We need our own single-arm wafer robot, a SCARA that hangs in the floor of a vacuum transfer chamber and carries 200 and 300 mm wafers between stations. Tool builders keep asking for one. Plan on 150 a year. The chamber is fixed: a 361 mm opening, eight M8 on a 402 mm circle, flat sealing land out to 470 mm, and 600 mm free below the floor. The blade bolts on with four M4 on 70 x 28 mm, and its seat must lie 109 mm above the floor. A separate drive controller in the tool's rack runs on 48 V and reaches the robot through three 15-way D-sub cables, which also bring 24 V and 5 V. Station pins do the lifting.

Blade plus wafer weigh up to 2 kg. The wrist has to reach 470 mm from the main axis, yet the folded arm without its blade must turn inside a 370 mm radius. Stations are spread over 300 degrees. I want a transfer in 8 s, not counting the pins, the wrist back within 0.2 mm each time, and less than 1 mm of sag under load. The chamber runs at 1e-6 Pa and gets baked at 80 °C. Nothing may shed particles onto a wafer, and the tool must know a wafer is aboard before the arm turns. If the controller loses the turn axis at full speed, the robot has to stop itself without breaking. Keep it under 50 kg, because it goes in on a small hoist.

Build cost should stay under 15,000 euros. We're a precision machine shop with no budget for moulds or casting patterns, and two fitters put these together, so don't count on hand-fitting the frame.

# The design

**109 mm for a whole arm**

The seat height decides the arm. Between the chamber floor and the blade seat I have 109 mm for a flange, two links and a wrist. A motor in the elbow would be simple to command, but a 100 W servo is about 82 mm long and would have no air to cool it. So both motors stay below the floor, and belts carry the motion out through the links.

The links must be equal, or the wrist won't run along a radius. I stop each link 20° short of the line of reach, so the wrist reaches 2L cos 20°. For 470 mm, L must be at least 251. The elbow end has a 48 mm radius, so a 370 mm swing allows at most 322. I take 280: reach 526 mm, swing 328 mm.

The shoulder pulley has 92 teeth and the elbow pulley 46, so the forearm swings back through twice the link's angle. In the forearm, 23 teeth on a fixed pulley and 46 at the wrist undo half of that, and the blade keeps its heading. The belts have round teeth at 5 mm pitch and are 20 and 12 mm wide. If the extended blade is blocked while the turn drive gives its 25 N m peak, the link belt sees 25 / 0.0732 = 342 N, and in the turn stop 45 / 0.0732 = 615 N. I remember about 1100 N for this belt, to be confirmed for the vacuum compound.

The height then adds up: flange 21, hub space 5.5, lower link 44, gap 1, forearm 30, gap 2.5, wrist plate 5. Each link is a milled aluminium box with a lid above and a tray below, which keeps belts and bearings enclosed under the wafer. Each lid is split short of the next joint. With the arm out, the long part lifts off without removing the blade and bares two idlers on eccentric pins. Turned in alike they tension the belt; turned against each other they trim the angle.

**Two shafts through one hole**

The arm needs two coaxial shafts, Ø60 outside and Ø20 inside. Rubber lips would rub and shed. A magnetic coupling through a closed wall leaks nothing, but it twists before it carries torque, and 0.2 mm at 526 mm is only 0.02°. I choose magnetic fluid seals: on each shaft five pole rings and four magnets hold eight rings of fluid. The pole gap is 0.12 mm, so no drive may push the shafts sideways. The seal's own bearings locate them. A double-disc coupling drives the outer shaft, and a clamp on leaf springs holds the inner one. Both are stiff in torsion and take 0.4 mm of offset, so the fitters need not align the frame by hand, provided its tolerances add up to less; that sum is still missing.

**Turning without unfolding**

With both motors fixed in the frame, the housing would be shorter and no cable would cross an axis. But turning would then need both drives in step: a 0.1° lag moves the wrist by up to 560 x 0.00175 = 1 mm, and if one drive trips, the arm unfolds as it turns. I put the reach drive on a carrier that the turn drive rotates. Turning then never changes the reach. It costs height, and I have 600 mm to spend.

The reach harness crosses the turn axis as a flat coil, 810 mm long and two turns at mid-range. Over ±167.5° its mean radius runs from about 52 to 84 mm, between a Ø70 drum and a fence of 93 mm radius.

Vacuum-rated direct drives would save belts and reducers, but I don't expect them to fit the cost aim. Ordinary 48 V servos, 200 W for turn and 100 W for reach, each drive the same 50:1 hollow strain wave reducer through a belt stage. Allowing 0.56 N m to spin a reducer, the turn motor leaves (0.64 x 97 / 36 - 0.56) x 50 = 58 N m and the reach motor 30 N m, before belt and seal losses. I rate both axes at 20 N m.

The turn stage has 97 teeth on the reducer and 36 on the motor, for a full speed of 130°/s. With 72 teeth, 170°/s and a 40 N m peak, the turn stop would put 680 N into the forearm belt, which bears roughly 560 N. So the controller also holds the turn peak at 25 N m, by a limit in the motor's current loop, which works even when the position is lost. I estimate that starting the folded arm takes 13 N m of that.

**When it runs away**

At 3000 rpm the turn motor brings the arm to 134°/s. I estimate 8 J in the arm and drive at that speed, arm out, with 2 kg at the wafer's centre. The motor, still pushing with 25 N m, adds about 6 J. A dog on the carrier meets a slider from either side, and the slider squeezes one polyurethane spring of about 110 N/mm. 14 J takes 16 mm of its 22 mm travel and 1.76 kN, which at 66 mm radius is 116 N m. The reducer should bear 186 N m for a moment. One sliding stop for both directions also leaves room for 335° of turn. Reach has two padded posts.

**Housing, flange and process**

The flange is aluminium, Ø424, with an O-ring outside the opening. The atmosphere pushes it up with about 11 kN, and the eight M8 hold it. The eight-sided housing is 277 x 220 mm. Its farthest corner is 178 mm from the main axis, so it goes down through the opening with nearly 3 mm to spare.

At 150 a year, and without patterns, nearly every piece that I make is milled, turned, or cut and folded from sheet. Aluminium keeps the mass down. Grooves and dowels set the deck and top plate on two 15 mm uprights. Seal bores, shafts and sleeves are ground; the arm pulleys' teeth are wire-cut. On the vacuum side I use bare aluminium, passivated stainless, quartz and fluoroelastomer, with vented screws. Five wafer sensors look up through quartz windows from the air side. Motors, reducers, belts, bearings, magnets, sensors and connectors are bought.

**Putting it together**

The turn drive is built on its deck, then the carrier with the reach drive on top, then uprights, posts and plates. The seal unit is assembled and helium-tested on the bench and lowered through the top plate. The coupling is bolted up, and the inner shaft is pinched last. Flange, lower link, forearm and wrist plate follow. The wiring goes in as frame and flange are built, and the covers go on at the end.

**Against the brief**

- Opening, bolt circle, blade pattern, 109 mm seat height, supplies and D-subs: met, with a 360 mm pilot, M8 on 402 mm, M4 on 70 x 28 mm, and 2.75 A a pin where 5 A is usual. The flange needs 424 of the 470 mm land.
- Depth: met, 518 of 600 mm.
- Reach, swing and turn: met, 526 mm for 470, 328 mm for 370 and 335° for 300.
- Load: the drives and stops are worked at 2 kg; to be tested.
- Transfer: four reach strokes of 1.3 s and a 300° turn of 2.6 s make 7.8 s, with 0.3 s in each for ramps; to be tested.
- Repeatability: to be tested.
- Sag: the forearm's plain section bends about 0.1 mm under 20 N at the wrist, but the blade's overhang, the lower link, bearings and joints add to that, and the wrist's two bearings stand only 8.25 mm apart. I have to sum the whole chain before parts are cut; to be tested.
- Vacuum, 80 °C bake and particles: to be tested. The wafer sensors sit under the baked flange, and such sensors usually bear about 55 °C: they need a hotter-rated type, or must come off for the bake.
- Wafer detection: missed at some headings. The sensors look up in only three directions from the main axis, and between them a 200 mm wafer, and even a 300 mm one, can go unseen; to be tested with real wafers. Before release, the flange needs windows and sensors in more directions, so that at every station one sees a folded 200 mm wafer past the blade; their places have to be worked out, and the sensor junction and board may have to grow. The model doesn't have them yet.
- Runaway: spring, reducer and forearm belt hold by remembered figures, the belt with 473 N against roughly 560 N, as worked below. The arm's whip in the stop comes on top and is yet to be worked out; to be tested.
- Mass: I estimate 40 to 45 kg against the 50; to be tested by weighing the first one.
- Cost: not costed; bought parts and shop hours must be priced against the 15,000 euros. Standard servos, one reducer type and no tooling serve it.

The weak spot is the forearm belt. If the blade is blocked with the arm folded, it can see about 1300 N against roughly 560 N. Only the controller's collision sensing keeps it from jumping teeth. The turn stop loads it too. With the arm out, I estimate that 45 N m of the blow reaches the shoulder pulley. If the wafer's centre lies 330 mm past the wrist, 45 x 330 / 856 = 17.3 N m of that falls on the wrist pulley, or 17.3 / 0.0366 = 473 N in the belt. After a runaway, the belt's timing has to be checked. A wider belt would need height that I don't have. So this stays open: before release, the folded arm's turn limit has to drop below 25 x 560 / 1300 = 10.8 N m, with a gentler start than the 13 N m one, which adds about 0.1 s to the turn, or I need a stronger belt. The arm belts also need a yearly check, and the seal unit is exchanged whole.

design.py (build123d, millimetres) builds the pieces and their assembly, and ends with product, the parts list, where each made piece names the folder of its shop programs. Its other words: bodies: what moves as one, the first standing still; joins: how the copies of a body hold; joints: a tree, each at 0 in the pose drawn; holds_by: the pair that keeps a setting, or hand, or load; stops: copies that meet at the end of a range; couples: gears, screws, belts and cables; followers: pushed along until they touch; springs: their two ends; order: each copy with the way it comes from, and how far; show: about six seconds of the product at work; stands: false if it is held, hung or bolted down; mounted: what a wall, door or bench holds; bends: pressed aside as the other moves; part_of: the larger machine; yearly: how many are made in a year; spec: the ratings, loads, sizes and flows of such a product; turn: leaves its place by turning; drives: what moves each axis; tools: tool points with their payload; unit: two parts of one bought reducer or screw; harnesses: wires and cables with their ends, holds and runs, cut to length; fills: oil, gas, sand, potting or vacuum in a vessel, not drawn; tolerances: datums, sizes and fits that matter, by piece. Part 1 of 6:

FILE: design.py
"""Single-arm SCARA vacuum wafer robot: drive housing, coaxial magnetic fluid seal, chamber flange and belt-coupled arm."""

import math
from types import SimpleNamespace

from build123d import *


# ---- Metric screws
PITCH = {3: 0.5, 4: 0.7, 5: 0.8, 6: 1, 10: 1.5}
CLEAR = {3: 3.4, 4: 4.5, 5: 5.5, 6: 6.6, 8: 9}
COUNTERBORE = {3: 6, 4: 8, 5: 10, 8: 14}
CAP_HEAD = {3: (5.5, 2.5), 4: (7, 3), 5: (8.5, 4), 6: (10, 5)}  # head diameter, key
HEX_HEAD = {3: (5.5, 2), 6: (10, 4)}  # across flats, height
WASHER_T = {4: 0.8, 5: 1, 6: 1.6}
SUNK_KEY = {3: 2, 4: 2.5, 5: 3}

# ---- Spring lock washer M6, DIN 127 B
SPRING_WASHER_OD = 11.8  # outer diameter, greatest
SPRING_WASHER_S = 1.6  # thickness, pressed flat
SPRING_WASHER_B = 2.5  # width of the section

# ---- Set screw with a brass tip, which locks the outer nut
LOCK_D = 4  # thread, major diameter
LOCK_L = 6  # length with the tip
LOCK_PITCH = 0.7  # thread pitch, coarse
LOCK_KEY = 2  # hexagon socket, across flats
LOCK_SOCKET = 2.5  # socket depth
LOCK_TIP = 1.9  # tip diameter
LOCK_OUT = 0.9  # how far the tip stands out
LOCK_IN = 1  # how deep the tip sits in the screw

# ---- Fits and reliefs
SLIP = 0.02  # off the radius of a spigot
DOWEL_GRIP, DOWEL_FLAT, DOWEL_SUNK = 0.02, 0.15, 8  # interference on the diameter, air flat, and seat of a pulley's dowel
NIP = 0.8  # gap that stays beside each clamped bearing stack, more than the stack's tolerance
PRELOAD = 0.1  # by which the inner rings of each pair of bearings are drawn together, their play included
CORD, CORD_GROOVE, CORD_DEPTH = 1.5, 2, 1.15  # O-rings in bores, squeezed 23%
LEAD_IN, UNDERCUT_W, UNDERCUT_DEPTH = 0.5, 1.1, 0.2

# ---- Housing
LEFT_X, RIGHT_X, FACE_Y, SIDE_Y = -169, 108, 110, 55
FACE_X = (-97, 64)
OCTAGON = [(FACE_X[0], -FACE_Y), (FACE_X[1], -FACE_Y), (RIGHT_X, -SIDE_Y), (RIGHT_X, SIDE_Y),
           (FACE_X[1], FACE_Y), (FACE_X[0], FACE_Y), (LEFT_X, SIDE_Y), (LEFT_X, -SIDE_Y)]
HOUSING_H, BOTTOM_T, TOP_T = 443, 7.5, 10
TOP_Z = HOUSING_H - TOP_T
FRAME_H = TOP_Z - BOTTOM_T
COVER_T, COVER_GAP = 1, 0.5
UPRIGHT_X, UPRIGHT_W, UPRIGHT_T = -7, 126, 15
UPRIGHT_Y = FACE_Y - COVER_T - UPRIGHT_T  # inner face
UPRIGHT_SCREW_X, UPRIGHT_SCREW_Y = 48, 100
UPRIGHT_SCREWS = [(UPRIGHT_X + i * UPRIGHT_SCREW_X, j * UPRIGHT_SCREW_Y) for j in (-1, 1) for i in (-1, 1)]
FRAME_DOWEL_SUNK, FRAME_SLOT_PLAY, DECK_DOWEL_X = 6, 0.08, 20
TOP_DOWELS = [(UPRIGHT_X, j * UPRIGHT_SCREW_Y) for j in (-1, 1)]
POST_W, LEFT_POST_Y, RIGHT_POST_Y = 15, 36, 46
POSTS = [(x, j * y) for x, y in ((LEFT_X + COVER_T + POST_W / 2, LEFT_POST_Y), (RIGHT_X - COVER_T - POST_W / 2, RIGHT_POST_Y)) for j in (-1, 1)]
COVER_SCREW_X = 55
FACE_SCREW_H = (10, FRAME_H - 10)  # above the bottom plate
SIDE_SCREW_H = [16 + k * 190 for k in range(3)]
WINDOW_X, WINDOW_Z, WINDOW_W, WINDOW_H, WINDOW_R = -4, 223, 94, 70, 8
PANEL_W, PANEL_H, PANEL_T = 112, 90, 1.5
PANEL_SCREWS = [(i * 50, j * 40) for i in (-1, 1) for j in (-1, 1)]
DSUB_SCREWS = 33.3  # IEC 60807 shell size 2
DSUBS = [(4 + k * 20, -2) for k in (-1, 0, 1)]  # from the panel's middle
JACKS = [(x, y + j * DSUB_SCREWS / 2) for x, y in DSUBS for j in (-1, 1)]
DSUB_PINS = [(1.42, (k - 3.5) * 2.74) for k in range(8)] + [(-1.42, (k - 3) * 2.74) for k in range(7)]
DSUB_CUPS = 8  # ends of the solder cups behind the panel
EARTH = (23.5, -29)
RATING_X, RATING_Z, RATING_W, RATING_H, RATING_T = -6, 49.5, 55, 32, 0.5
TRAY_X, TRAY_SCREWS = -107, [(i * 25, j * 66) for i in (-1, 1) for j in (-1, 1)]  # the board tray hangs on these screws of the top plate
TRAY_W, TRAY_WEB, TRAY_L, TRAY_H, SHEET_T = 66, 108, 148, 22, 1.5
BOARD_W, BOARD_L, BOARD_T, STANDOFF_H = 60, 92, 1.6, 8
BOARD_SCREWS = [(i * 25, j * 41) for i in (-1, 1) for j in (-1, 1)]
BOARD_CORNER, BOARD_HOLE = 2, 3.2
HARNESS_CLIPS = [(-60, 165, 0), (46, 165, 180), (46, 88, 180), (0, 42, -90), (0, 285, 0), (-60, 345, 0)]  # x, z and turn of the foot, on the front upright
GROMMET, GROMMET_HOLE = (-20, 78), 12

# ---- Bought drive units, bearings and belts
# Each servo motor, with its pulley, the teeth of the pulley that this drives, and its plate
TURN_SERVO = SimpleNamespace(square=60, length=80, flange=7.5, spigot=(50, 3), bolt_r=35, screw=(5, 16), shaft=14, shaft_l=30, key=(5, 2, 20),
                             teeth=36, driven=97, hub=28, rim=39, plate=(60, 90, 6), slots=[(i * 12, j * 39) for i in (-1, 1) for j in (-1, 1)])
REACH_SERVO = SimpleNamespace(square=40, length=82, flange=5, spigot=(30, 2.5), bolt_r=23, screw=(4, 10), shaft=8, shaft_l=25, key=(3, 1.2, 15),
                              teeth=20, driven=72, hub=20, rim=23, plate=(42, 70, 5), slots=[(i * 10, j * 29) for i in (-1, 1) for j in (-1, 1)])
MOTOR_SOCKETS_Z, ENCODER_L, ROTOR_L = (-45, -65), 11, 61.5  # the sockets are for power and encoder
REDUCER_RATIO, REDUCER_D, REDUCER_FLANGE, REDUCER_BODY, REDUCER_DEPTH, REDUCER_BORE = 50, 115, 9, 90, 27.5, 29
REDUCER_BOLT_R, REDUCER_BOLTS = 51, 12
OUTPUT_D, OUTPUT_H, OUTPUT_PILOT, OUTPUT_BOLT_R = 76, 21, 4, 28.5
INPUT_D, INPUT_DEPTH, INPUT_BOLT_R, INPUT_BOLTS = 42, 33.5, 17.75, 6
BEARINGS = {"6812": (60, 78, 10), "6004": (20, 42, 12), "6805": (25, 37, 7), "6803": (17, 26, 5)}
# Belts: back and land from the pitch line, half a tooth, and the pulley's groove (mouth, bottom, depth, corner)
HTD3 = {"pitch": 3, "back": 0.8, "land": 0.38, "tooth": [(0.35, 1.15), (0.8, 0.7), (1, 0)], "groove": (2.1, 1.84, 1.28, 0.88)}
GROOVE_OUT = 0.3  # how far outside the rim the mouth is measured
# The arm's belts have deep round teeth; their grooves are wire-cut, 0.02 wider than the tooth
GT5 = {"pitch": 5, "back": 1.31, "land": 0.57, "tooth": [(0.4, 1.9), (0.95, 1.6), (1.3, 1), (1.55, 0)], "groove": (3.27, 2.12, 2, 1.15)}

# ---- Turn and reach drives
DECK_TOP, DECK_T, DECK_SCREW_X, NOTCH_R = 119, 20, 40, 5.5
DADO_DEPTH, DADO_PLAY, DADO_Z = 2, 0.1, DECK_TOP - DECK_T - BOTTOM_T  # grooves in the uprights, which keep the deck level
CARRIER_D, CARRIER_BASE_D, CARRIER_BASE_T, CARRIER_MID_T, CARRIER_HEAD_T = 150, 167, 10, 8, 12
COLLAR_D, COLLAR_H = 86, 3  # centres carrier base and coupling hub on the reducers' outputs
PILLAR_D, PILLAR_R, PILLAR_H, SPACER_H = 14, 66, 100, 49
REGISTER_D, REGISTER_H = 10, 2.5  # spigots of pillars and spacers, which keep both reducers in line
CARRIER_MID_BORE, BELT_WAY, SPOOL_BORE = 26, 16, 36
CARRIER_Z = DECK_TOP + OUTPUT_H
PILLAR_Z = CARRIER_Z + CARRIER_BASE_T
MID_Z = PILLAR_Z + PILLAR_H
MID_TOP = MID_Z + CARRIER_MID_T
HEAD_TOP = MID_TOP + SPACER_H + CARRIER_HEAD_T
TURN_BELT_TEETH, REACH_BELT_TEETH, DRIVE_BELT_W = 149, 84, 9
MOTOR_PULLEY_Z, MOTOR_BELT_Z = 6, 15.35  # hub's end and belt's near edge, from the motor's flange
INPUT_PULLEY_WEB, INPUT_PULLEY_SOCKET, INPUT_PULLEY_W = 8, 3, 17
# The shaft clamp: hub, ears and end bar from x to x, the short leaves from y to y, and the foot between those
CLAMP_H, CLAMP_PAD, CLAMP_W, CLAMP_SPAN, CLAMP_SLIT, CLAMP_SLOT_Z, CLAMP_SLOT_PLAY = 24, 1, 36, 72, 1.5, 16, 0.04
CLAMP_HUB, CLAMP_EARS, CLAMP_BAR, SHORT_LEAVES = (-23, 17), (-6, 8), (57, 73), (-21, 17)
LEAF_T, LEAF_GAP, LEAF_ROOT = 1.2, 2, 0.9
CLAMP_FOOT_X, CLAMP_FOOT_Y = (CLAMP_HUB[1] + CLAMP_BAR[0]) / 2, -9
CLAMP_SCREWS = [(CLAMP_FOOT_X + i * 8, CLAMP_FOOT_Y + j * 17) for i in (-1, 1) for j in (-1, 1)]
CLAMP_DOWELS, PINCH_X, PINCH_Z = [(CLAMP_FOOT_X, CLAMP_FOOT_Y + j * 18) for j in (-1, 1)], -16, (6.5, 17.5)
KEY_W, KEY_L, KEY_SUNK, KEY_HUB = 6, 20, 3.5, 2.8  # DIN 6885 A
COUPLING_Z, COUPLING_D, COUPLING_BOLT_R = HEAD_TOP + OUTPUT_H, 97, 41.5
COUPLING_HUB_BORE, COUPLING_HUB_T, REACH_FLAG_SCREWS = 38, 7, [(41, -6), (41, 6)]
SLEEVE_D, SLEEVE_H, DISC_BORE, DISC_T, COUPLING_RING_H = 12, 12, 66, 0.3, 13
DISC_Z = COUPLING_Z + COUPLING_HUB_T + SLEEVE_H
COUPLING_RING_Z = DISC_Z + DISC_T + WASHER_T[5]
UPPER_DISC_Z = COUPLING_RING_Z + COUPLING_RING_H + WASHER_T[5]
SPOOL_Z, SPOOL_FOOT_T, SPOOL_HEAD_T, SPOOL_BOLT_R = UPPER_DISC_Z + DISC_T + WASHER_T[5], 7, 6, 25.5
SPOOL_WAIST_D, SPOOL_HEAD_D, SPOOL_ACCESS = 42, 62, {4: 7.5, 5: 11}  # holes that pass the heads of these screws
TURN_RANGE, REACH_RANGE, OVERTRAVEL = (-167.5, 167.5), (-4, 86), 2
STOP_R, STOP_D, STOP_H, BUFFER_D, BUFFER_H, DOG_W = 66, 10, 21, 20, 11, 10
STOP_HEXAGON, STOP_THREAD, STOP_STUD, STOP_RELIEF = 13, 6, 10, 2
REACH_DOG_ANGLE = 20
COUPLING_ANGLE = REACH_DOG_ANGLE + 60  # the dog lies midway between two sleeves
STOP_ANGLE = OVERTRAVEL + math.degrees(math.asin((BUFFER_D + DOG_W) / 2 / STOP_R))
REACH_STOPS = (REACH_DOG_ANGLE + REACH_RANGE[0] - STOP_ANGLE, REACH_DOG_ANGLE + REACH_RANGE[1] + STOP_ANGLE)
TURN_DOG, TURN_DOG_D, TURN_DOG_H, TURN_DOG_SPIGOT = [(-STOP_R, 0)], 14, 10, 6
# The turn stop squeezes one polyurethane spring of 110 N/mm from either end. At 134 deg/s, with the arm right out and 2 kg at the wafer's centre, arm and drive
# bring 8 J, and the motor, still at its peak, 6 J more: 16 of stroke, 1.76 kN and 116 N m, against the reducer's momentary 186 N m.
# Of that 45 N m reach the shoulder pulley, 615 N the link belt, and 473 N the forearm belt. The spring swells to 23 in its window
STOP_X, STOP_DROP, STOP_STROKE, STOP_PLAY, STOP_CORNER = 69, 13, 22, 0.2, 3.5
STOP_SPRING_D, STOP_SPRING_BORE, STOP_SPRING_L, STOP_SPRING_SET = 20, 8.5, 80, 0.5
STOP_ROD_D, STOP_ROD_L, STOP_ROD_SCREWS, STOP_WASHER_D, STOP_WASHER_T = 8, 170, [(0, -80), (0, 80)], 21, 3
SLIDER_W, SLIDER_LEG, SLIDER_BACK, SLIDER_CORNER, LUG_H = 12, 10, (0.7, 8), 3.2, 19
STOP_WINDOW_W, STOP_WINDOW_L = 28, STOP_SPRING_L - STOP_SPRING_SET + 2 * STOP_WASHER_T
STOP_SLOT_W, STOP_SLOT_L = SLIDER_W + 2 * STOP_PLAY, STOP_WINDOW_L + 2 * (SLIDER_LEG + STOP_STROKE)
DECK_RIGHT, DECK_TAIL_X, DECK_TAIL_Y, HARNESS_WAY_X, HARNESS_WAY_Y = 90, (-146, -110), 46, (38, 57), -76
REACH_DOG_T, REACH_DOG_DROP, REACH_DOG_SCREWS, DOG_WEB_X, DOG_WEB_DROP = 5, 18, [(37, -19), (37, 19)], 50, 13
# Home is an edge of each flag, which shades its switch from there to one stop: the switch tells at power-up which way home lies
TURN_HOME_ANGLE, REACH_HOME_ANGLE, FLAG_T = 208, 245, 1
TURN_FLAG_R, TURN_FLAG_ARC, TURN_FLAG_HOLES = (CARRIER_BASE_D + FLAG_T) / 2, 180, (10, 90, 170)
REACH_FLAG_R, REACH_FLAG_W = 67, 14
REACH_FLAG_ANGLE = REACH_HOME_ANGLE + math.degrees(math.atan(REACH_FLAG_W / 2 / REACH_FLAG_R))
HOME_SCREWS, HOME_FOOT, FLAG_TIP = [(3, -9.5), (3, 9.5)], 3, 10
TURN_FLAG_H, REACH_FLAG_DROP = PILLAR_Z - DECK_TOP - FLAG_TIP, OUTPUT_H + COUPLING_HUB_T - FLAG_TIP
TUBE_D, TUBE_BORE, TUBE_L, TUBE_FLANGE_T, TUBE_SCREWS = 25, 20, 89, 3, [(-17, 0), (17, 0)]
ANCHOR_H, ANCHOR_TIP, ANCHOR_SCREWS = 25, 5, [(0, 48), (0, 56)]
# The reach harness crosses the turn axis as a clock spring on a mat: it winds onto a drum on the cable tube, and unwinds toward a fence.
# Both of its ends rise to clips that stand well above the turns
DRUM_Z, DRUM_D, DRUM_H, DRUM_WALL, DRUM_WEB, DRUM_HUB_D, DRUM_HUB_H = PILLAR_Z - TUBE_L, 70, 50.5, 4, 3, 36, 8
BRIM_D, BRIM_T, BRIM_DROP, DRUM_CLIP_R, DRUM_CLIP_ANGLE = 130, 4, 15, 62, 75  # the clip hangs under the brim
DRUM_WINDOW, DRUM_WINDOW_DROP = (34, 16, NOTCH_R), 27
COIL_ANGLE, COIL_TURNS, COIL_L = -90, 2, 810
FENCE_T, FENCE_H, FENCE_SILL, FENCE_GATE, FENCE_HOLES = 1, 44, 26, (262, 308), [(90, 38), (270, 21)]  # holes by angle and height
FENCE_R = UPRIGHT_Y - FENCE_T
MAT_D, MAT_T, MAT_SCREWS = 184, 1, [(-12, 0), (12, 0)]

# ---- Neck and coaxial seal
NECK_D, NECK_H, NECK_FLANGE_T, NECK_FOOT_D, NECK_HEAD_D = 98, 56.5, 6.5, 129, 139
NECK_TOP = HOUSING_H + NECK_H
FOOT_BOLT_R, FOOT_BOLT_ANGLE, HEAD_BOLT_R = 56, 70, 60
NECK_PLATE_Z, NECK_PLATE_H, NECK_PLATE_ARC, NECK_PLATE_ANGLE = 466, 16, 56, 248
SPIGOT_D, SPIGOT_PLAY, SPIGOT_TOP, NECK_SEAL = 90, 0.1, 530, (100, 3)
OUTER_D, OUTER_BORE, OUTER_B = BEARINGS["6812"]
INNER_D, INNER_BORE, INNER_B = BEARINGS["6004"]
OUTER_BEARING_Z, INNER_BEARING_Z = (417, 516), (403, 518)
WAVE_BORE, WAVE_D, WAVE_T, WAVE_H = 35, 41.6, 0.5, 2  # 4 high when free
OUTER_PITCH, INNER_PITCH, OUTER_RELIEF, INNER_RELIEF, SHAFT_EASE, SEAT_SHORT, NUT_PIN_D = 1.5, 1, 3, 2, 0.03, 1, 3
# The magnets alternate in polarity and hold eight rings of fluid on each shaft; each stack bears about 2 bar
END_POLE_T, MID_POLE_T, MAGNET_T, MAGNETS, POLE_GAP, POLE_TIP = 7, 5, 3, 4, 0.12, 0.5
OUTER_SLEEVE_D, INNER_SLEEVE_D, SLEEVE_SEAT, SLEEVE_SEAL_DROP = 64, 24, 14, 5
SEAL_PLAY = 0.01  # of poles in their bore and sleeves on their shaft; with all fits at their limits the tips are 0.07 off centre
OUTER_POLE_SEAL, INNER_POLE_SEAL, OUTER_SLEEVE_SEAL, INNER_SLEEVE_SEAL = ((d - 2.5, CORD) for d in (OUTER_BORE, INNER_BORE, OUTER_D, INNER_D))
STACK_H = 2 * END_POLE_T + (MAGNETS - 1) * MID_POLE_T + MAGNETS * MAGNET_T
OUTER_SPACER_H = (OUTER_BEARING_Z[1] - OUTER_BEARING_Z[0] - OUTER_B - STACK_H) / 2
INNER_SPACER_H = (INNER_BEARING_Z[1] - INNER_BEARING_Z[0] - INNER_B - STACK_H) / 2
CLAMP_RING_T, CLAMP_RING_BOLT_R, INNER_NUT_H = 6, 44, 10
OUTER_NUT_D, OUTER_NUT_H, OUTER_NUT_ANGLE, LOCK_SCREW_Z = 72, 14, 30, 4
OUTER_SHAFT_Z, OUTER_SHAFT_TOP, OUTER_HEAD_D, SHOULDER_BOLT_R = 397, 536, 66, 26
INNER_SHAFT_Z, INNER_SHAFT_TOP, INNER_END_D, INNER_HEAD_D, INNER_BOLT_R = MID_Z - CLAMP_PAD - CLAMP_H, 573, 18, 34, 12
INNER_END_L, INNER_STEM_D, INNER_THREAD_Z, CENTRE_HOLE_D = 30, 18.5, INNER_BEARING_Z[0] - INNER_NUT_H - 2, 4

# ---- Chamber flange
FLANGE_D, FLANGE_T, FLANGE_TOP, PILOT_D, PILOT_H, BOSS_D = 424, 21, 539, 360, 6, 190
SEAT_Z = FLANGE_TOP - FLANGE_T
UNDER_Z = SEAT_Z - PILOT_H
FLANGE_BOLT_R, FLANGE_BOLTS = 201, 8
CHAMBER_SEAL, SEAL_STRETCH = (370, 3.5), 5  # as fitted: stretched onto its groove's inner wall, it stays there while the robot is lowered
MOAT_R, MOAT_W, MOAT_DEPTH = 57, 10, 6
MOAT = (MOAT_R - MOAT_W / 2, MOAT_R + MOAT_W / 2)
PORTS = [(155, 163), (106, 163), (106, 233), (106, 17), (155, 17), (155, -19)]  # radius, angle; the last is a spare
SIGHT_D, SIGHT_RECESS_D = 6, 13
PANE_D, PANE_T, PANE_SEAL = 15, 3, (8, 2)
PANE_SEAT_D, PANE_PLAY = PANE_D + 0.5, 0.1  # the O-ring is squeezed 25%, and about 20 to 30% with pane and groove at their limits
HOLDER_T, HOLDER_SCREWS = 4, [(0, -12.5), (0, 12.5)]
# Sender and receiver each look through an eye of their own, and the web between them lies on the window. The window's echo,
# 1.7 across, falls back into the sender's eye; only the wafer's, 14 across, reaches the receiver
EYE_D, EYES = 2.2, [(0, -1.6), (0, 1.6)]
SENSOR_H, SENSOR_SCREWS = 8, [(5.5, 0), (12, 0)]
CLIPS = [(104, 267, 0), (108, 340, 0), (136, 355, 0), (154, 183, 180)]  # radius, angle, turn of the foot
CLIP_H, CLIP_FOOT, CLIP_SCREW = 9, 2, [(9, 0)]
BRACKET_X, BRACKET_Y, BRACKET_W, BRACKET_H = -107, 8, 36, 41
BRACKET_SCREWS = [(-12, -12), (2, -12)]
JUNCTION_TILT, JUNCTION_SCREWS, SOCKET_DROP = 18, [(-13, -32), (13, -36.5)], 32.5

# ---- Arm
LINK_L, SHOULDER_R, ELBOW_R = 280, 90, 48
LINK_ANGLE, FOREARM_ANGLE = 168, 20
HEADING = (LINK_ANGLE + FOREARM_ANGLE) / 2 + 180
HUB_D, HUB_BOSS_D, HUB_GAP, HUB_COVER_GAP = 142, 80, 1, 0.5
HUB_BORE, HUB_SPIGOT_D, HUB_DOWEL_HOLE, SKIRT = 35, 39, 5.2, (MOAT_R - 2, MOAT_R + 2)
LINK_Z, LINK_COVER_H, LINK_H = 554, 9.5, 34.5
FOREARM_Z, FOREARM_COVER_H, FOREARM_H = 597.5, 8, 22
LINK_FLOOR, FOREARM_FLOOR, ARM_WALL, ARM_COVER_FLOOR = 8, 5, 9, 2
VENT_D, VENT_X, FLOOR_VENT_X, LID_RELIEF = 16, 70, 200, 1.5
LID_T, LID_RIM, LID_GAP, ARM_SCREW_EDGE, ARM_EDGE = 3, 1.5, 0.3, 6, 0.4
LID_SCREWS, ARM_COVER_SCREWS = (0, 1 / 3, 2 / 3, 1), (1 / 8, 3 / 8, 5 / 8, 7 / 8)  # shares of the length
SHOULDER_TEETH, ELBOW_TEETH, LINK_BELT_TEETH, LINK_BELT_W = 92, 46, 186, 20
SHOULDER_SOCKET, SHOULDER_VENT_D, SHOULDER_WINDOW_D = 3, 11, 32
FIXED_TEETH, WRIST_TEETH, FOREARM_BELT_TEETH, FOREARM_BELT_W = 23, 46, 148, 12
PULLEY_LIFT, PULLEY_EDGE, IDLER_EDGE = 1.25, 0.5, 0.75  # from floor to pulley, and how far pulley and idler stand past the belt
BELT_LIFT = PULLEY_LIFT + PULLEY_EDGE
IDLER_LIFT = BELT_LIFT - IDLER_EDGE
LINK_RIM, FOREARM_RIM = LINK_BELT_W + 2 * PULLEY_EDGE, FOREARM_BELT_W + 2 * PULLEY_EDGE
# Each arm pulley has a flange on both sides: a bevelled lip, held by a short spigot that is pressed into the pulley
LIP_T, LIP_BEVEL, LIP_SLOPE, LIP_WALL, LIP_SPIGOT, LIP_RECESS = 0.7, 0.3, 2, 1.5, 2.5, 3
SHOULDER_LIP, JOINT_LIP, FIXED_LIP, FOOT_LIP = (136, 150, 0.1), (65, 76, 0.06), (28, 39, 0.06), (28.5, 39, 0.06)  # seat, outside and interference
JOINT_D, JOINT_BORE, JOINT_B = BEARINGS["6805"]
JOINT_HUB_D, JOINT_BOLT_R, JOINT_PILOT_D, JOINT_FOOT_BOLT_R = 56, 24, 28, 21
LID_OPENING, JOINT_LIP_GROOVE = JOINT_HUB_D + 1, (JOINT_HUB_D / 2 + 0.2, JOINT_LIP[0] / 2)
LID_SEAM_X = LINK_L - ELBOW_R - 4  # with the arm out, each long lid lifts off beside the next link and bares the idlers
ELBOW_FOOT_T, WRIST_FOOT_T, FIXED_BOLT_R, FIXED_DOWEL_HOLE, FIXED_SOCKET, FIXED_VENT_D = 6, 5, 7.5, 5.02, 3.5, 3
ELBOW_BEARING_Z = (LINK_Z + LINK_FLOOR + PULLEY_LIFT, FOREARM_Z + 2 - JOINT_B)
WRIST_BEARING_Z = (FOREARM_Z + FOREARM_FLOOR + PULLEY_LIFT, 612)
ELBOW_CLAMP_Z, WRIST_CLAMP_Z = (z[1] + JOINT_B - PRELOAD for z in (ELBOW_BEARING_Z, WRIST_BEARING_Z))  # tops of the upper inner rings
SHOULDER_SEAT, FIXED_SLEEVE = INNER_SHAFT_TOP - ELBOW_BEARING_Z[0], WRIST_BEARING_Z[0] - ELBOW_CLAMP_Z
CAP_T, CAP_SPIGOT, CAP_SPIGOT_D = 2.5, 3.5, 16
# An idler on an eccentric pin bears on each span of a belt. Both are turned in alike to tension it, and against each other to set the next link's angle.
# The pair takes up 2.9 of the link belt and 1.6 of the forearm belt either way, or turns the hand by 1.2 degrees
IDLER_D, IDLER_THROW, IDLER_ROOM, IDLER_SUNK, IDLER_PLAY = 32, 3, 40, 1.2, 0.3
PIN_D, IDLER_BORE, IDLER_B = BEARINGS["6803"]
PIN_HEAD_D, PIN_SEAT, PIN_KEY, PIN_KEY_X, PIN_SOCKET = 19.8, 9, 4, 4.5, 5
IDLER_GRIP = 0.016  # N7 seats, for bearings with C3 play
PLATE_Z, PLATE_T, PLATE_W, PLATE_REACH, PLATE_EDGE = 622, 5, 88, 88, 0.3
GUARD_D, GUARD_H = 76, 2  # a ring under the wrist plate, which leaves a long narrow gap to the lid
BLADE_SCREWS = [(x, j * 35) for x in (53, 81) for j in (-1, 1)]

# Ways that a face looks
UP, DOWN, FRONT, BACK, RIGHT, LEFT = Rot(0, 0, 0), Rot(180, 0, 0), Rot(90, 0, 0), Rot(-90, 0, 0), Rot(0, 90, 0), Rot(0, -90, 0)
ABOVE, BELOW = (Align.CENTER, Align.CENTER, Align.MIN), (Align.CENTER, Align.CENTER, Align.MAX)


# ======== Patterns and features

def polar(r, angle):
    return r * math.cos(math.radians(angle)), r * math.sin(math.radians(angle))


def circle_of(r, count, start=0):
    return [polar(r, start + 360 * k / count) for k in range(count)]


def on(points, z=0, way=UP, frame=UP):
    """Places on a level face; their z points out of it."""
    return [frame * Pos(x, y, z) * way for x, y in points]


def level(z, angle=0):
    return Pos(0, 0, z) * Rot(0, 0, angle)


def drill(places, d, depth):
    with Locations(*places):
        Cylinder(d / 2, depth, align=BELOW, mode=Mode.SUBTRACT)


def lead_in(places, d, size=LEAD_IN):
    with Locations(*places):
        Cone(d / 2, d / 2 + size, size, align=BELOW, mode=Mode.SUBTRACT)


def seat(places, d, depth):
    """A bored or reamed hole with a lead-in."""
    drill(places, d, depth)
    lead_in(places, d)


def dowel_seat(places, d, depth):
    """Reamed tight; the pilot drill goes deeper."""
    drill(places, d - DOWEL_GRIP, depth)
    drill(places, d - 0.2, depth + 1)


def tap(places, m, depth):
    """Blind threads, with the core drill three pitches deeper."""
    drill(places, m, depth)
    drill(places, m - PITCH[m], depth + 3 * PITCH[m])


def counterbore(places, m, depth, sunk):
    drill(places, CLEAR[m], depth)
    drill(places, COUNTERBORE[m], sunk)


def countersink(places, m, depth):
    """For ISO 10642 heads."""
    drill(places, CLEAR[m], depth)
    with Locations(*places):
        Cone(m / 2, 1.12 * m, 0.62 * m, align=BELOW, mode=Mode.SUBTRACT)


def dowel_slot(point, d, angle=0, play=SLIP):
    """Lies at that angle to x, so that the dowel only holds across it."""
    with BuildSketch(mode=Mode.PRIVATE) as slot:
        with Locations(point):
            SlotOverall(d + 1, d + play, rotation=angle)
    return slot.sketch


def section(*corners):
    """Half section of a turned piece, from corners (radius, z) or (radius, z, chamfer)."""
    points = []
    for k, corner in enumerate(corners):
        here = Vector(corner[:2])
        beside = [Vector(corners[(k + step) % len(corners)][:2]) for step in (-1, 1)]
        points += [here + (other - here).normalized() * corner[2] for other in beside] if corner[2:] else [here]
    return Plane.XZ * Face(Wire.make_polygon(points))


def undercut(r, low, high, depth=UNDERCUT_DEPTH):
    """Corners of a relief groove in a shaft, upward."""
    return (r, low), (r - depth, low), (r - depth, high), (r, high)


def cord_groove(r, z, depth=CORD_DEPTH):
    """Corners of an O-ring's groove round a shaft or rim, upward."""
    return undercut(r, z - CORD_GROOVE / 2, z + CORD_GROOVE / 2, depth)


def bore_end(r, lip):
    """Corners of a ground bore's run-out under its lip, downward."""
    return undercut(r, lip, lip - UNDERCUT_W, -UNDERCUT_DEPTH)[1:]


def collar():
    """Corners of the collar under z = 0 that fits a reducer's output, outward."""
    return (OUTPUT_D / 2, 0), (OUTPUT_D / 2, -COLLAR_H, 0.3), (COLLAR_D / 2, -COLLAR_H, 0.3), (COLLAR_D / 2, 0)


def ring_section(bore, outside, height, edge=0.3):
    return section((bore / 2, 0, edge), (outside / 2, 0, edge), (outside / 2, height, edge), (bore / 2, height, edge))


def gland(seal):
    """Radii and depth of a face groove that squeezes an O-ring by a quarter."""
    bore, cord = seal
    return (bore / 2, bore / 2 + round(1.3 * cord, 1)), round(0.75 * cord, 2)


def face_groove(seal, z, way):
    """Way is 1 if the metal lies above z."""
    (inner, outer), depth = gland(seal)
    return section((inner, z), (outer, z), (outer, z + way * depth), (inner, z + way * depth))


def folded(plane, points, t):
    """Section of a folded strip from the corners of its middle line; the inside radius is one thickness."""
    with BuildSketch(plane) as strip:
        with BuildLine():
            FilletPolyline(*points, radius=1.5 * t)
        trace(line_width=t)
    return strip.sketch


# ======== Belts

def pitch_r(form, teeth):
    return teeth * form["pitch"] / (2 * math.pi)


def belt_legs(wheels):
    """Anticlockwise round wheels (x, y, pitch radius; negative on the belt's back): heading and length of each span, and the wrap after it."""
    spans = []
    for (xa, ya, ra), (xb, yb, rb) in zip(wheels, wheels[1:] + wheels[:1]):
        apart = math.hypot(xb - xa, yb - ya)
        spans.append((math.atan2(yb - ya, xb - xa) + math.asin((ra - rb) / apart), math.sqrt(apart ** 2 - (ra - rb) ** 2), (xb, yb, rb)))
    return [(heading, span, wheel, abs(wheel[2]) * (math.copysign(1, wheel[2]) * (after[0] - heading) % math.tau))
            for (heading, span, wheel), after in zip(spans, spans[1:] + spans[:1])]


def belt_point(legs, s, out):
    """The point s along the pitch line and so far outside it."""
    for heading, span, (x, y, r), wrap in legs:
        if s <= span + wrap:
            short, heading = min(s - span, 0), heading + max(s - span, 0) / r
            return x + (r + out) * math.sin(heading) + short * math.cos(heading), y - (r + out) * math.cos(heading) + short * math.sin(heading)
        s -= span + wrap
    return belt_point(legs, s, out)


def taut(layout, form, teeth, slack, tight):
    """The wheels of layout(setting), at the setting between slack and tight that takes up a belt of so many teeth."""
    for _ in range(40):
        setting = (slack + tight) / 2
        if sum(span + wrap for _, span, _, wrap in belt_legs(layout(setting))) < teeth * form["pitch"]:
            slack = setting
        else:
            tight = setting
    return layout(setting)


def mesh_angle(wheels, form, index):
    """Where a tooth of the belt lies on that wheel."""
    s = 0
    for heading, span, wheel, wrap in belt_legs(wheels):
        if wheel == wheels[index]:
            return math.degrees(heading + (form["pitch"] / 2 - s - span) % form["pitch"] / wheel[2]) - 90
        s += span + wrap


def tooth_gap(form):
    """From just outside the pulley's rim, which lies on x = 0."""
    mouth, bottom, depth, corner = form["groove"]
    flank = [(GROOVE_OUT, mouth / 2), (-depth, bottom / 2)]
    with BuildSketch(mode=Mode.PRIVATE) as gap:
        Polygon(*flank, *[(x, -y) for x, y in flank[::-1]], align=None)
        fillet(gap.vertices().sort_by(Axis.X)[:2], corner)
    return gap.sketch


def toothed(form, teeth, start=0):
    """Outline of a timing pulley."""
    tip, gap = pitch_r(form, teeth) - form["land"], tooth_gap(form)
    with BuildSketch(mode=Mode.PRIVATE) as wheel:
        Circle(tip)
    return wheel.sketch - [Rot(0, 0, start + 360 * k / teeth) * Pos(tip, 0) * gap for k in range(teeth)]


def make_belt(wheels, form, teeth, width):
    legs = belt_legs(wheels)
    tooth = [(-u, depth) for u, depth in form["tooth"][::-1]] + form["tooth"]
    inside = [belt_point(legs, (k + 0.5) * form["pitch"] + u, -form["land"] - depth) for k in range(teeth) for u, depth in tooth]
    with BuildPart() as belt:
        with BuildLine() as back:
            s = 0
            for _, span, _, wrap in legs:
                a, b, c, d = (belt_point(legs, s + u, form["back"]) for u in (0, span, span + wrap / 2, span + wrap))
                Line(a, b)
                ThreePointArc(b, c, d)
                s += span + wrap
        extrude(Face(back.wire(), [Wire.make_polygon(inside)]), amount=width, dir=(0, 0, 1))
    return belt.part


def taper(root_r):
    """Angle by which a link's side leans from its middle line."""
    return math.degrees(math.asin((root_r - ELBOW_R) / LINK_L))


def arm_wheels(root_teeth, tip_teeth, belt_teeth):
    """Root pulley, idler, tip pulley, idler."""
    def layout(y):
        idler = -IDLER_D / 2 - GT5["back"]
        return [(0, 0, pitch_r(GT5, root_teeth)), (LINK_L / 2, -y, idler), (LINK_L, 0, pitch_r(GT5, tip_teeth)), (LINK_L / 2, y, idler)]
    return taut(layout, GT5, belt_teeth, pitch_r(GT5, root_teeth + tip_teeth) / 2 + IDLER_D / 2, IDLER_D / 2)


def drive_wheels(side, servo, belt_teeth):
    return taut(lambda x: [(0, 0, pitch_r(HTD3, servo.driven)), (side * x, 0, pitch_r(HTD3, servo.teeth))], HTD3, belt_teeth, 40, 150)


TURN_WHEELS, REACH_WHEELS = drive_wheels(-1, TURN_SERVO, TURN_BELT_TEETH), drive_wheels(1, REACH_SERVO, REACH_BELT_TEETH)
TURN_MOTOR_X, REACH_MOTOR_X = TURN_WHEELS[1][0], REACH_WHEELS[1][0]
LINK_WHEELS = arm_wheels(SHOULDER_TEETH, ELBOW_TEETH, LINK_BELT_TEETH)
FOREARM_WHEELS = arm_wheels(FIXED_TEETH, WRIST_TEETH, FOREARM_BELT_TEETH)
# From each arm pulley's dowel to its first groove
SHOULDER_PHASE, ELBOW_PHASE = mesh_angle(LINK_WHEELS, GT5, 0) + LINK_ANGLE, mesh_angle(LINK_WHEELS, GT5, 2) + LINK_ANGLE - FOREARM_ANGLE
FIXED_PHASE, WRIST_PHASE = mesh_angle(FOREARM_WHEELS, GT5, 0) + FOREARM_ANGLE - LINK_ANGLE, mesh_angle(FOREARM_WHEELS, GT5, 2) + FOREARM_ANGLE - HEADING
LINK_IDLERS, FOREARM_IDLERS = (on([wheel[:2] for wheel in wheels[1::2]], floor) for wheels, floor in ((LINK_WHEELS, LINK_FLOOR), (FOREARM_WHEELS, FOREARM_FLOOR)))
PIN_SCREW = [(-IDLER_THROW, 0)]
TIP = Pos(LINK_L, 0, 0)
CENTRE = [(0, 0)]
PILLARS = circle_of(PILLAR_R, 4, 45)
REDUCER_SCREWS, OUTPUT_SCREWS = circle_of(REDUCER_BOLT_R, REDUCER_BOLTS), circle_of(OUTPUT_BOLT_R, REDUCER_BOLTS)
INPUT_SCREWS, SPOOL_SCREWS, RING_SCREWS = circle_of(INPUT_BOLT_R, INPUT_BOLTS), circle_of(SPOOL_BOLT_R, 6, 15), circle_of(CLAMP_RING_BOLT_R, 6)
DISC_HOLES = circle_of(COUPLING_BOLT_R, 6, COUPLING_ANGLE)
DRIVING_BOLTS, DRIVEN_BOLTS = DISC_HOLES[::2], DISC_HOLES[1::2]
LOCK_SCREWS = [level(LOCK_SCREW_Z, angle) * Pos(OUTER_NUT_D / 2, 0, 0) * RIGHT for angle in (0, 180)]
FOOT_BOLTS, HEAD_BOLTS = circle_of(FOOT_BOLT_R, 4, FOOT_BOLT_ANGLE), circle_of(HEAD_BOLT_R, 8)
SHOULDER_SCREWS, SHOULDER_DOWEL = circle_of(SHOULDER_BOLT_R, 6, 30), [(SHOULDER_BOLT_R, 0)]
INNER_SCREWS, INNER_DOWEL, SHOULDER_WINDOWS = circle_of(INNER_BOLT_R, 6)[1:], [(INNER_BOLT_R, 0)], circle_of(44, 6)
FIXED_SCREWS, FIXED_DOWEL = circle_of(FIXED_BOLT_R, 3, 60), [(FIXED_BOLT_R, 0)]
JOINT_SCREWS, JOINT_DOWELS, JOINT_FOOT_SCREWS = circle_of(JOINT_BOLT_R, 6, 30), circle_of(JOINT_BOLT_R, 2), circle_of(JOINT_FOOT_BOLT_R, 6)
PORT_FRAMES = [Rot(0, 0, angle) * Pos(r, 0, 0) for r, angle in PORTS]
CLIP_FRAMES = [Rot(0, 0, angle) * Pos(r, 0, 0) * Rot(0, 0, turn) for r, angle, turn in CLIPS]
HARNESS_FRAMES = [Pos(x, -UPRIGHT_Y, z) * BACK * Rot(0, 0, turn) for x, z, turn in HARNESS_CLIPS]
TURN_HOME, REACH_HOME = Rot(0, 0, TURN_HOME_ANGLE) * Pos(TURN_FLAG_R, 0, 0), Rot(0, 0, REACH_HOME_ANGLE) * Pos(REACH_FLAG_R, 0, 0)
STOP_WINDOW = Pos(STOP_X, 0, 0)
STOP_ROD_ENDS = [STOP_WINDOW * Pos(0, j * STOP_ROD_L / 2, DECK_T - STOP_DROP) * way for j, way in ((-1, FRONT), (1, BACK))]
SLIDER_EYES = [Pos(0, j * (STOP_WINDOW_L / 2 + SLIDER_LEG), -STOP_DROP) * way for j, way in ((-1, FRONT), (1, BACK))]
CLAMP_TURN, PINCH_SCREWS = Rot(0, 0, 180), [Pos(PINCH_X, -CLAMP_W / 2, z) * FRONT for z in PINCH_Z]
DRUM_CLIP = level(-BRIM_DROP, DRUM_CLIP_ANGLE) * Pos(DRUM_CLIP_R, 0, 0) * Rot(0, 0, 180) * DOWN
DRUM_SCREWS = [level(DRUM_HUB_H / 2, angle) * Pos(DRUM_HUB_D / 2, 0, 0) * RIGHT for angle in (90, 180)]
FENCE_SCREWS = {side: level(h, angle) * Pos(FENCE_R, 0, 0) * LEFT for side, (angle, h) in zip((1, -1), FENCE_HOLES)}


# ======== Frame and covers

def make_bottom_plate():
    with BuildPart() as plate:
        with BuildSketch() as outline:
            Polygon(*OCTAGON, align=None)
            fillet(outline.vertices(), 2 * COVER_T)
        extrude(amount=BOTTOM_T)
        countersink(on(UPRIGHT_SCREWS + POSTS, 0, DOWN), 5, BOTTOM_T)
        drill(on(MAT_SCREWS, BOTTOM_T), 3, BOTTOM_T)  # M3
    return plate.part


def make_top_plate():
    with BuildPart() as plate:
        with BuildSketch() as outline:
            Polygon(*OCTAGON, align=None)
            fillet(outline.vertices(), 2 * COVER_T)
        extrude(amount=TOP_T)
        drill(on(CENTRE, TOP_T), NECK_D, TOP_T)
        chamfer(plate.edges().group_by(Axis.Z)[-1], LEAD_IN)
        drill(on(FOOT_BOLTS, TOP_T), 6, TOP_T)  # M6
        drill(on(UPRIGHT_SCREWS, TOP_T) + on(TRAY_SCREWS, TOP_T, frame=Pos(TRAY_X, 0, 0)), CLEAR[5], TOP_T)
        countersink(on(POSTS, TOP_T), 5, TOP_T)
        drill(on([GROMMET], TOP_T), GROMMET_HOLE, TOP_T)
        drill(on(TOP_DOWELS[:1], TOP_T), 5 + SLIP, TOP_T)  # reamed
        extrude(dowel_slot(TOP_DOWELS[1], 5, 90, FRAME_SLOT_PLAY), TOP_T, mode=Mode.SUBTRACT)
    return plate.part


def upright(side):
    """Stands on z = 0 with its inner face on y = 0; side is -1 in front."""
    outward = BACK if side > 0 else FRONT
    ends = [(i * UPRIGHT_SCREW_X, side * (UPRIGHT_SCREW_Y - UPRIGHT_Y)) for i in (-1, 1)]
    with BuildPart() as plate:
        with Locations((0, side * UPRIGHT_T / 2, 0)):
            Box(UPRIGHT_W, UPRIGHT_T, FRAME_H, align=ABOVE)
        with Locations((0, 0, DADO_Z)):
            Box(UPRIGHT_W, 2 * DADO_DEPTH, DECK_T + DADO_PLAY, align=ABOVE, mode=Mode.SUBTRACT)
        tap(on(ends, FRAME_H) + on(ends, 0, DOWN), 5, 12)
        dowel_seat(on([(0, ends[0][1])], FRAME_H), 5, FRAME_DOWEL_SUNK)
        extrude(Pos(DECK_DOWEL_X, 0, DADO_Z + DECK_T / 2) * outward * dowel_slot((0, 0), 5, 90, FRAME_SLOT_PLAY), UPRIGHT_T, mode=Mode.SUBTRACT)
        counterbore([Pos(i * DECK_SCREW_X, side * UPRIGHT_T, DADO_Z + DECK_T / 2) * outward for i in (-1, 0, 1)], 5, UPRIGHT_T, 6)
        tap([Pos(-UPRIGHT_X, -side * UPRIGHT_Y, 0) * screw for screw in face_screws(side)], 4, 9)
        tap([Pos(-UPRIGHT_X, -side * FENCE_R, 0) * FENCE_SCREWS[side]], 3, 8)
    return plate.part


def make_rear_upright():
    return upright(1)


def make_front_upright():
    window = Pos(WINDOW_X - UPRIGHT_X, 0, WINDOW_Z - BOTTOM_T) * FRONT
    with BuildPart() as plate:
        add(upright(-1))
        with BuildSketch(Plane(window)):
            RectangleRounded(WINDOW_W, WINDOW_H, WINDOW_R)
        extrude(amount=UPRIGHT_T, mode=Mode.SUBTRACT)
        tap(on(PANEL_SCREWS, 0, DOWN, window), 3, 8)
        tap([hole for clip in HARNESS_FRAMES for hole in on(CLIP_SCREW, frame=Pos(-UPRIGHT_X, UPRIGHT_Y, -BOTTOM_T) * clip)], 3, 8)
    return plate.part


def make_frame_post():
    with BuildPart() as post:
        Box(POST_W, POST_W, FRAME_H, align=ABOVE)
        tap(on(CENTRE, FRAME_H) + on(CENTRE, 0, DOWN), 5, 12)
        drill([Pos(POST_W / 2, 0, h) * RIGHT for h in SIDE_SCREW_H], 4, POST_W)  # M4
    return post.part


def cover(side):
    """Half of the housing's skin, with z = 0 on the bottom plate; side is -1 in front."""
    with BuildPart() as skin:
        with BuildSketch(Plane.XY.offset(COVER_GAP)) as outline:
            Polygon(*OCTAGON, align=None)
            fillet(outline.vertices(), 2 * COVER_T)
            offset(amount=-COVER_T, mode=Mode.SUBTRACT)
            with Locations((0, side * (FACE_Y + COVER_GAP / 2))):
                Rectangle(-3 * LEFT_X, 2 * FACE_Y, mode=Mode.INTERSECT)
        extrude(amount=FRAME_H - 3 * COVER_GAP)
        drill(face_screws(side) + side_screws(side), CLEAR[4], COVER_T)
    return skin.part


def side_screws(side):
    return [Pos(x, side * y, h) * way for x, y, way in ((LEFT_X, LEFT_POST_Y, LEFT), (RIGHT_X, RIGHT_POST_Y, RIGHT)) for h in SIDE_SCREW_H]


def face_screws(side):
    return [Pos(UPRIGHT_X + i * COVER_SCREW_X, side * FACE_Y, h) * (BACK if side > 0 else FRONT) for i in (-1, 1) for h in FACE_SCREW_H]


def make_rear_cover():
    return cover(1)


def make_front_cover():
    with BuildPart() as skin:
        add(cover(-1))
        with BuildSketch(Plane(Pos(WINDOW_X, -FACE_Y, WINDOW_Z - BOTTOM_T) * FRONT)):
            RectangleRounded(WINDOW_W + 1, WINDOW_H + 1, WINDOW_R + 0.5)
        extrude(amount=-COVER_T, mode=Mode.SUBTRACT)
    return skin.part


def d_shape(length, width, corner):
    """Outline of a D-sub shell, upright, with its long side toward +x."""
    with BuildSketch(mode=Mode.PRIVATE) as shape:
        Trapezoid(length, width, 80, rotation=90)
        fillet(shape.vertices(), corner)
    return shape.sketch


def make_connector_panel():
    opening = d_shape(28.8, 11, 3)  # rear mounting cut-out of a D-sub 15
    with BuildPart() as panel:
        with BuildSketch():
            RectangleRounded(PANEL_W, PANEL_H, 3)
            with Locations(*DSUBS):
                add(opening, mode=Mode.SUBTRACT)
        extrude(amount=PANEL_T)
        drill(on(PANEL_SCREWS, PANEL_T), CLEAR[3], PANEL_T)
        drill(on(JACKS, PANEL_T), 3.1, PANEL_T)
        drill(on([EARTH], PANEL_T), CLEAR[4], PANEL_T)
    return panel.part


def make_rating_plate():
    with BuildPart() as plate:
        with BuildSketch():
            RectangleRounded(RATING_W, RATING_H, 1)
        extrude(amount=RATING_T)
    return plate.part


def tray_folds():
    top, low, leg = -SHEET_T / 2, SHEET_T / 2 - TRAY_H, (TRAY_WEB - SHEET_T) / 2
    return Plane.YZ, [(-TRAY_L / 2, top), (-leg, top), (-leg, low), (leg, low), (leg, top), (TRAY_L / 2, top)], SHEET_T


def make_board_tray():  # hangs from z = 0
    with BuildPart() as tray:
        extrude(folded(*tray_folds()), TRAY_W / 2, both=True)
        drill(on(TRAY_SCREWS), 6.4, SHEET_T)  # for M5 clinch nuts
        drill(on(BOARD_SCREWS, SHEET_T - TRAY_H), 4.2, SHEET_T)  # for M3 clinch standoffs
    return tray.part


def make_sensor_board():
    with BuildPart() as board:
        with BuildSketch():
            RectangleRounded(BOARD_W, BOARD_L, BOARD_CORNER)
        extrude(amount=BOARD_T)
        drill(on(BOARD_SCREWS, BOARD_T), BOARD_HOLE, BOARD_T)
    return board.part

# ======== Turn and reach drives

def motor_notch(servo, x):
    """Open toward the rim, so that the motor slides in with its plate and pulley."""
    with BuildSketch(mode=Mode.PRIVATE) as notch:
        with Locations((x + math.copysign(servo.square / 2, x), 0)):
            RectangleRounded(2 * servo.square + 6, servo.square + 4, NOTCH_R)
    return notch.sketch


def stop_window():
    """The spring's washers rest on the ends of the window; the slider's legs run on in the slot, whose ends are cleared of the cutter's radius."""
    with BuildSketch(mode=Mode.PRIVATE) as window:
        RectangleRounded(STOP_WINDOW_W, STOP_WINDOW_L, STOP_CORNER)
        Rectangle(STOP_SLOT_W, STOP_SLOT_L)
        with GridLocations(0, STOP_SLOT_L - 2 * STOP_CORNER, 1, 2):
            SlotCenterToCenter(STOP_SLOT_W, 2 * STOP_CORNER)
    return window.sketch


def make_drive_deck():
    left, right, edge, end = UPRIGHT_X - UPRIGHT_W / 2, UPRIGHT_X + UPRIGHT_W / 2, UPRIGHT_Y + DADO_DEPTH, STOP_ROD_L / 2
    tail, nose = [(left, edge), (DECK_TAIL_X[1], DECK_TAIL_Y), (DECK_TAIL_X[0], DECK_TAIL_Y)], [(DECK_RIGHT, end - 10), (DECK_RIGHT - 10, end)]
    notch = [(x, HARNESS_WAY_Y) for x in HARNESS_WAY_X]  # way of the reach harness
    hollows = [(right, end), *notch, *[(DECK_TAIL_X[1], j * DECK_TAIL_Y) for j in (-1, 1)]]
    with BuildPart() as deck:
        with BuildSketch() as outline:
            Polygon(*nose, (right, end), (right, edge), *tail, *[(x, -y) for x, y in tail[::-1]],
                    (HARNESS_WAY_X[0], -edge), *notch, (HARNESS_WAY_X[1], -end), *[(x, -y) for x, y in nose[::-1]], align=None)
            fillet([outline.vertices().sort_by_distance((x, y, 0))[0] for x, y in hollows], NOTCH_R)
        extrude(amount=DECK_T)
        extrude(motor_notch(TURN_SERVO, round(TURN_MOTOR_X)), DECK_T, mode=Mode.SUBTRACT)
        seat(on(CENTRE, DECK_T), REDUCER_BODY, DECK_T)
        tap(on(REDUCER_SCREWS, DECK_T) + on(TURN_SERVO.slots, 0, DOWN, Pos(round(TURN_MOTOR_X), 0, 0)), 4, 9)
        extrude(STOP_WINDOW * stop_window(), DECK_T, mode=Mode.SUBTRACT)
        drill(STOP_ROD_ENDS, STOP_ROD_D + 0.1, STOP_ROD_L / 2)
        drill(on(STOP_ROD_SCREWS, DECK_T, frame=STOP_WINDOW), 4, STOP_DROP)  # M4
        dowel_seat([Pos(UPRIGHT_X + DECK_DOWEL_X, j * edge, DECK_T / 2) * way for j, way in ((-1, FRONT), (1, BACK))], 5, FRAME_DOWEL_SUNK)
        tap(on(HOME_SCREWS, DECK_T, frame=TURN_HOME), 3, 7)
        tap([Pos(UPRIGHT_X + i * DECK_SCREW_X, j * edge, DECK_T / 2) * way for i in (-1, 0, 1) for j, way in ((-1, FRONT), (1, BACK))], 5, 14)
    return deck.part


def motor_plate(servo):
    width, length, t = servo.plate
    with BuildPart() as plate:
        with BuildSketch():
            RectangleRounded(width, length, 8)
            with Locations(*servo.slots):
                SlotCenterToCenter(4, CLEAR[4], mode=Mode.SUBTRACT)
        extrude(amount=t)
        seat(on(CENTRE, 0, DOWN), servo.spigot[0], t)
        drill(on(circle_of(servo.bolt_r, 4, 45), t), servo.screw[0], t)  # tapped
    return plate.part


def make_motor_plate():
    return motor_plate(REACH_SERVO)


def make_turn_motor_plate():
    return motor_plate(TURN_SERVO)


def input_pulley(teeth, hollow):
    """z = 0 seats on the end of the reducer's input shaft."""
    with BuildPart() as pulley:
        extrude(level(INPUT_PULLEY_SOCKET - INPUT_PULLEY_W) * toothed(HTD3, teeth), INPUT_PULLEY_W)
        seat(on(CENTRE, INPUT_PULLEY_SOCKET), INPUT_D, INPUT_PULLEY_SOCKET)
        drill(on(CENTRE), REDUCER_BORE, INPUT_PULLEY_WEB)
        drill(on(CENTRE, -INPUT_PULLEY_WEB), hollow, INPUT_PULLEY_W)
        drill(on(INPUT_SCREWS), CLEAR[3], INPUT_PULLEY_WEB)
    return pulley.part


def make_input_pulley():
    return input_pulley(REACH_SERVO.driven, 44)


def make_turn_input_pulley():
    return input_pulley(TURN_SERVO.driven, 80)


def flag_screws(r, top, start=0):
    """Places round the rim of the carrier base, whose top face lies on top."""
    return [level(top - CARRIER_BASE_T / 2, start + angle) * Pos(r, 0, 0) * RIGHT for angle in TURN_FLAG_HOLES]


def make_carrier_base():
    t, rim, bore = CARRIER_BASE_T, CARRIER_BASE_D / 2, TUBE_D / 2 + 0.1
    with BuildPart() as base:
        revolve(section((bore, 2), (21, 2), (21, 0, 0.3), *collar(), (rim, 0, 0.5), (rim, t, 0.5), (bore, t, LEAD_IN)))
        counterbore(on(OUTPUT_SCREWS, t), 4, t, 5)
        countersink(on(PILLARS, 0, DOWN), 5, t)
        seat(on(PILLARS, t), REGISTER_D, REGISTER_H + 0.5)
        seat(on(TURN_DOG, 0, DOWN), REGISTER_D, TURN_DOG_SPIGOT + 0.5)
        drill(on(TURN_DOG, t), CLEAR[5], t)
        drill(on(TUBE_SCREWS + ANCHOR_SCREWS, t), 3, t)  # M3
        tap(flag_screws(rim, t, TURN_HOME_ANGLE), 3, 8)
    return base.part


def pillar_section(bore, height):
    """Its shoulders lie on z = 0 and z = height, with a spigot beyond each."""
    r, spigot = PILLAR_D / 2, REGISTER_D / 2 - SLIP
    return section((bore / 2, -REGISTER_H), (spigot, -REGISTER_H, 0.3), (spigot, 0), (r, 0, 0.3),
                   (r, height, 0.3), (spigot, height), (spigot, height + REGISTER_H, 0.3), (bore / 2, height + REGISTER_H))


def make_carrier_pillar():
    with BuildPart() as pillar:
        revolve(pillar_section(0, PILLAR_H))
        tap(on(CENTRE, PILLAR_H + REGISTER_H) + on(CENTRE, -REGISTER_H, DOWN), 5, 15)
    return pillar.part


def make_carrier_spacer():
    with BuildPart() as spacer:
        revolve(pillar_section(CLEAR[5], SPACER_H))
    return spacer.part


def make_carrier_plate():
    t = CARRIER_MID_T
    with BuildPart() as plate:
        Cylinder(CARRIER_D / 2, t, align=ABOVE)
        drill(on(CENTRE, t), CARRIER_MID_BORE, t)
        extrude(motor_notch(REACH_SERVO, round(REACH_MOTOR_X)), t, mode=Mode.SUBTRACT)
        # with motor and shaft clamp off, the reach belt drops through here and off the inner shaft's end
        Box(CARRIER_D / 2, BELT_WAY, t, align=(Align.MIN, Align.CENTER, Align.MIN), mode=Mode.SUBTRACT)
        seat(on(PILLARS, t) + on(PILLARS, 0, DOWN), REGISTER_D, t)
        drill(on(CLAMP_SCREWS, t, frame=CLAMP_TURN), 5, t)  # M5
        drill(on(CLAMP_DOWELS, t, frame=CLAMP_TURN), 5 - DOWEL_GRIP, t)  # reamed
        drill(on(REACH_SERVO.slots, t, frame=Pos(round(REACH_MOTOR_X), 0, 0)), 4, t)  # M4
    return plate.part
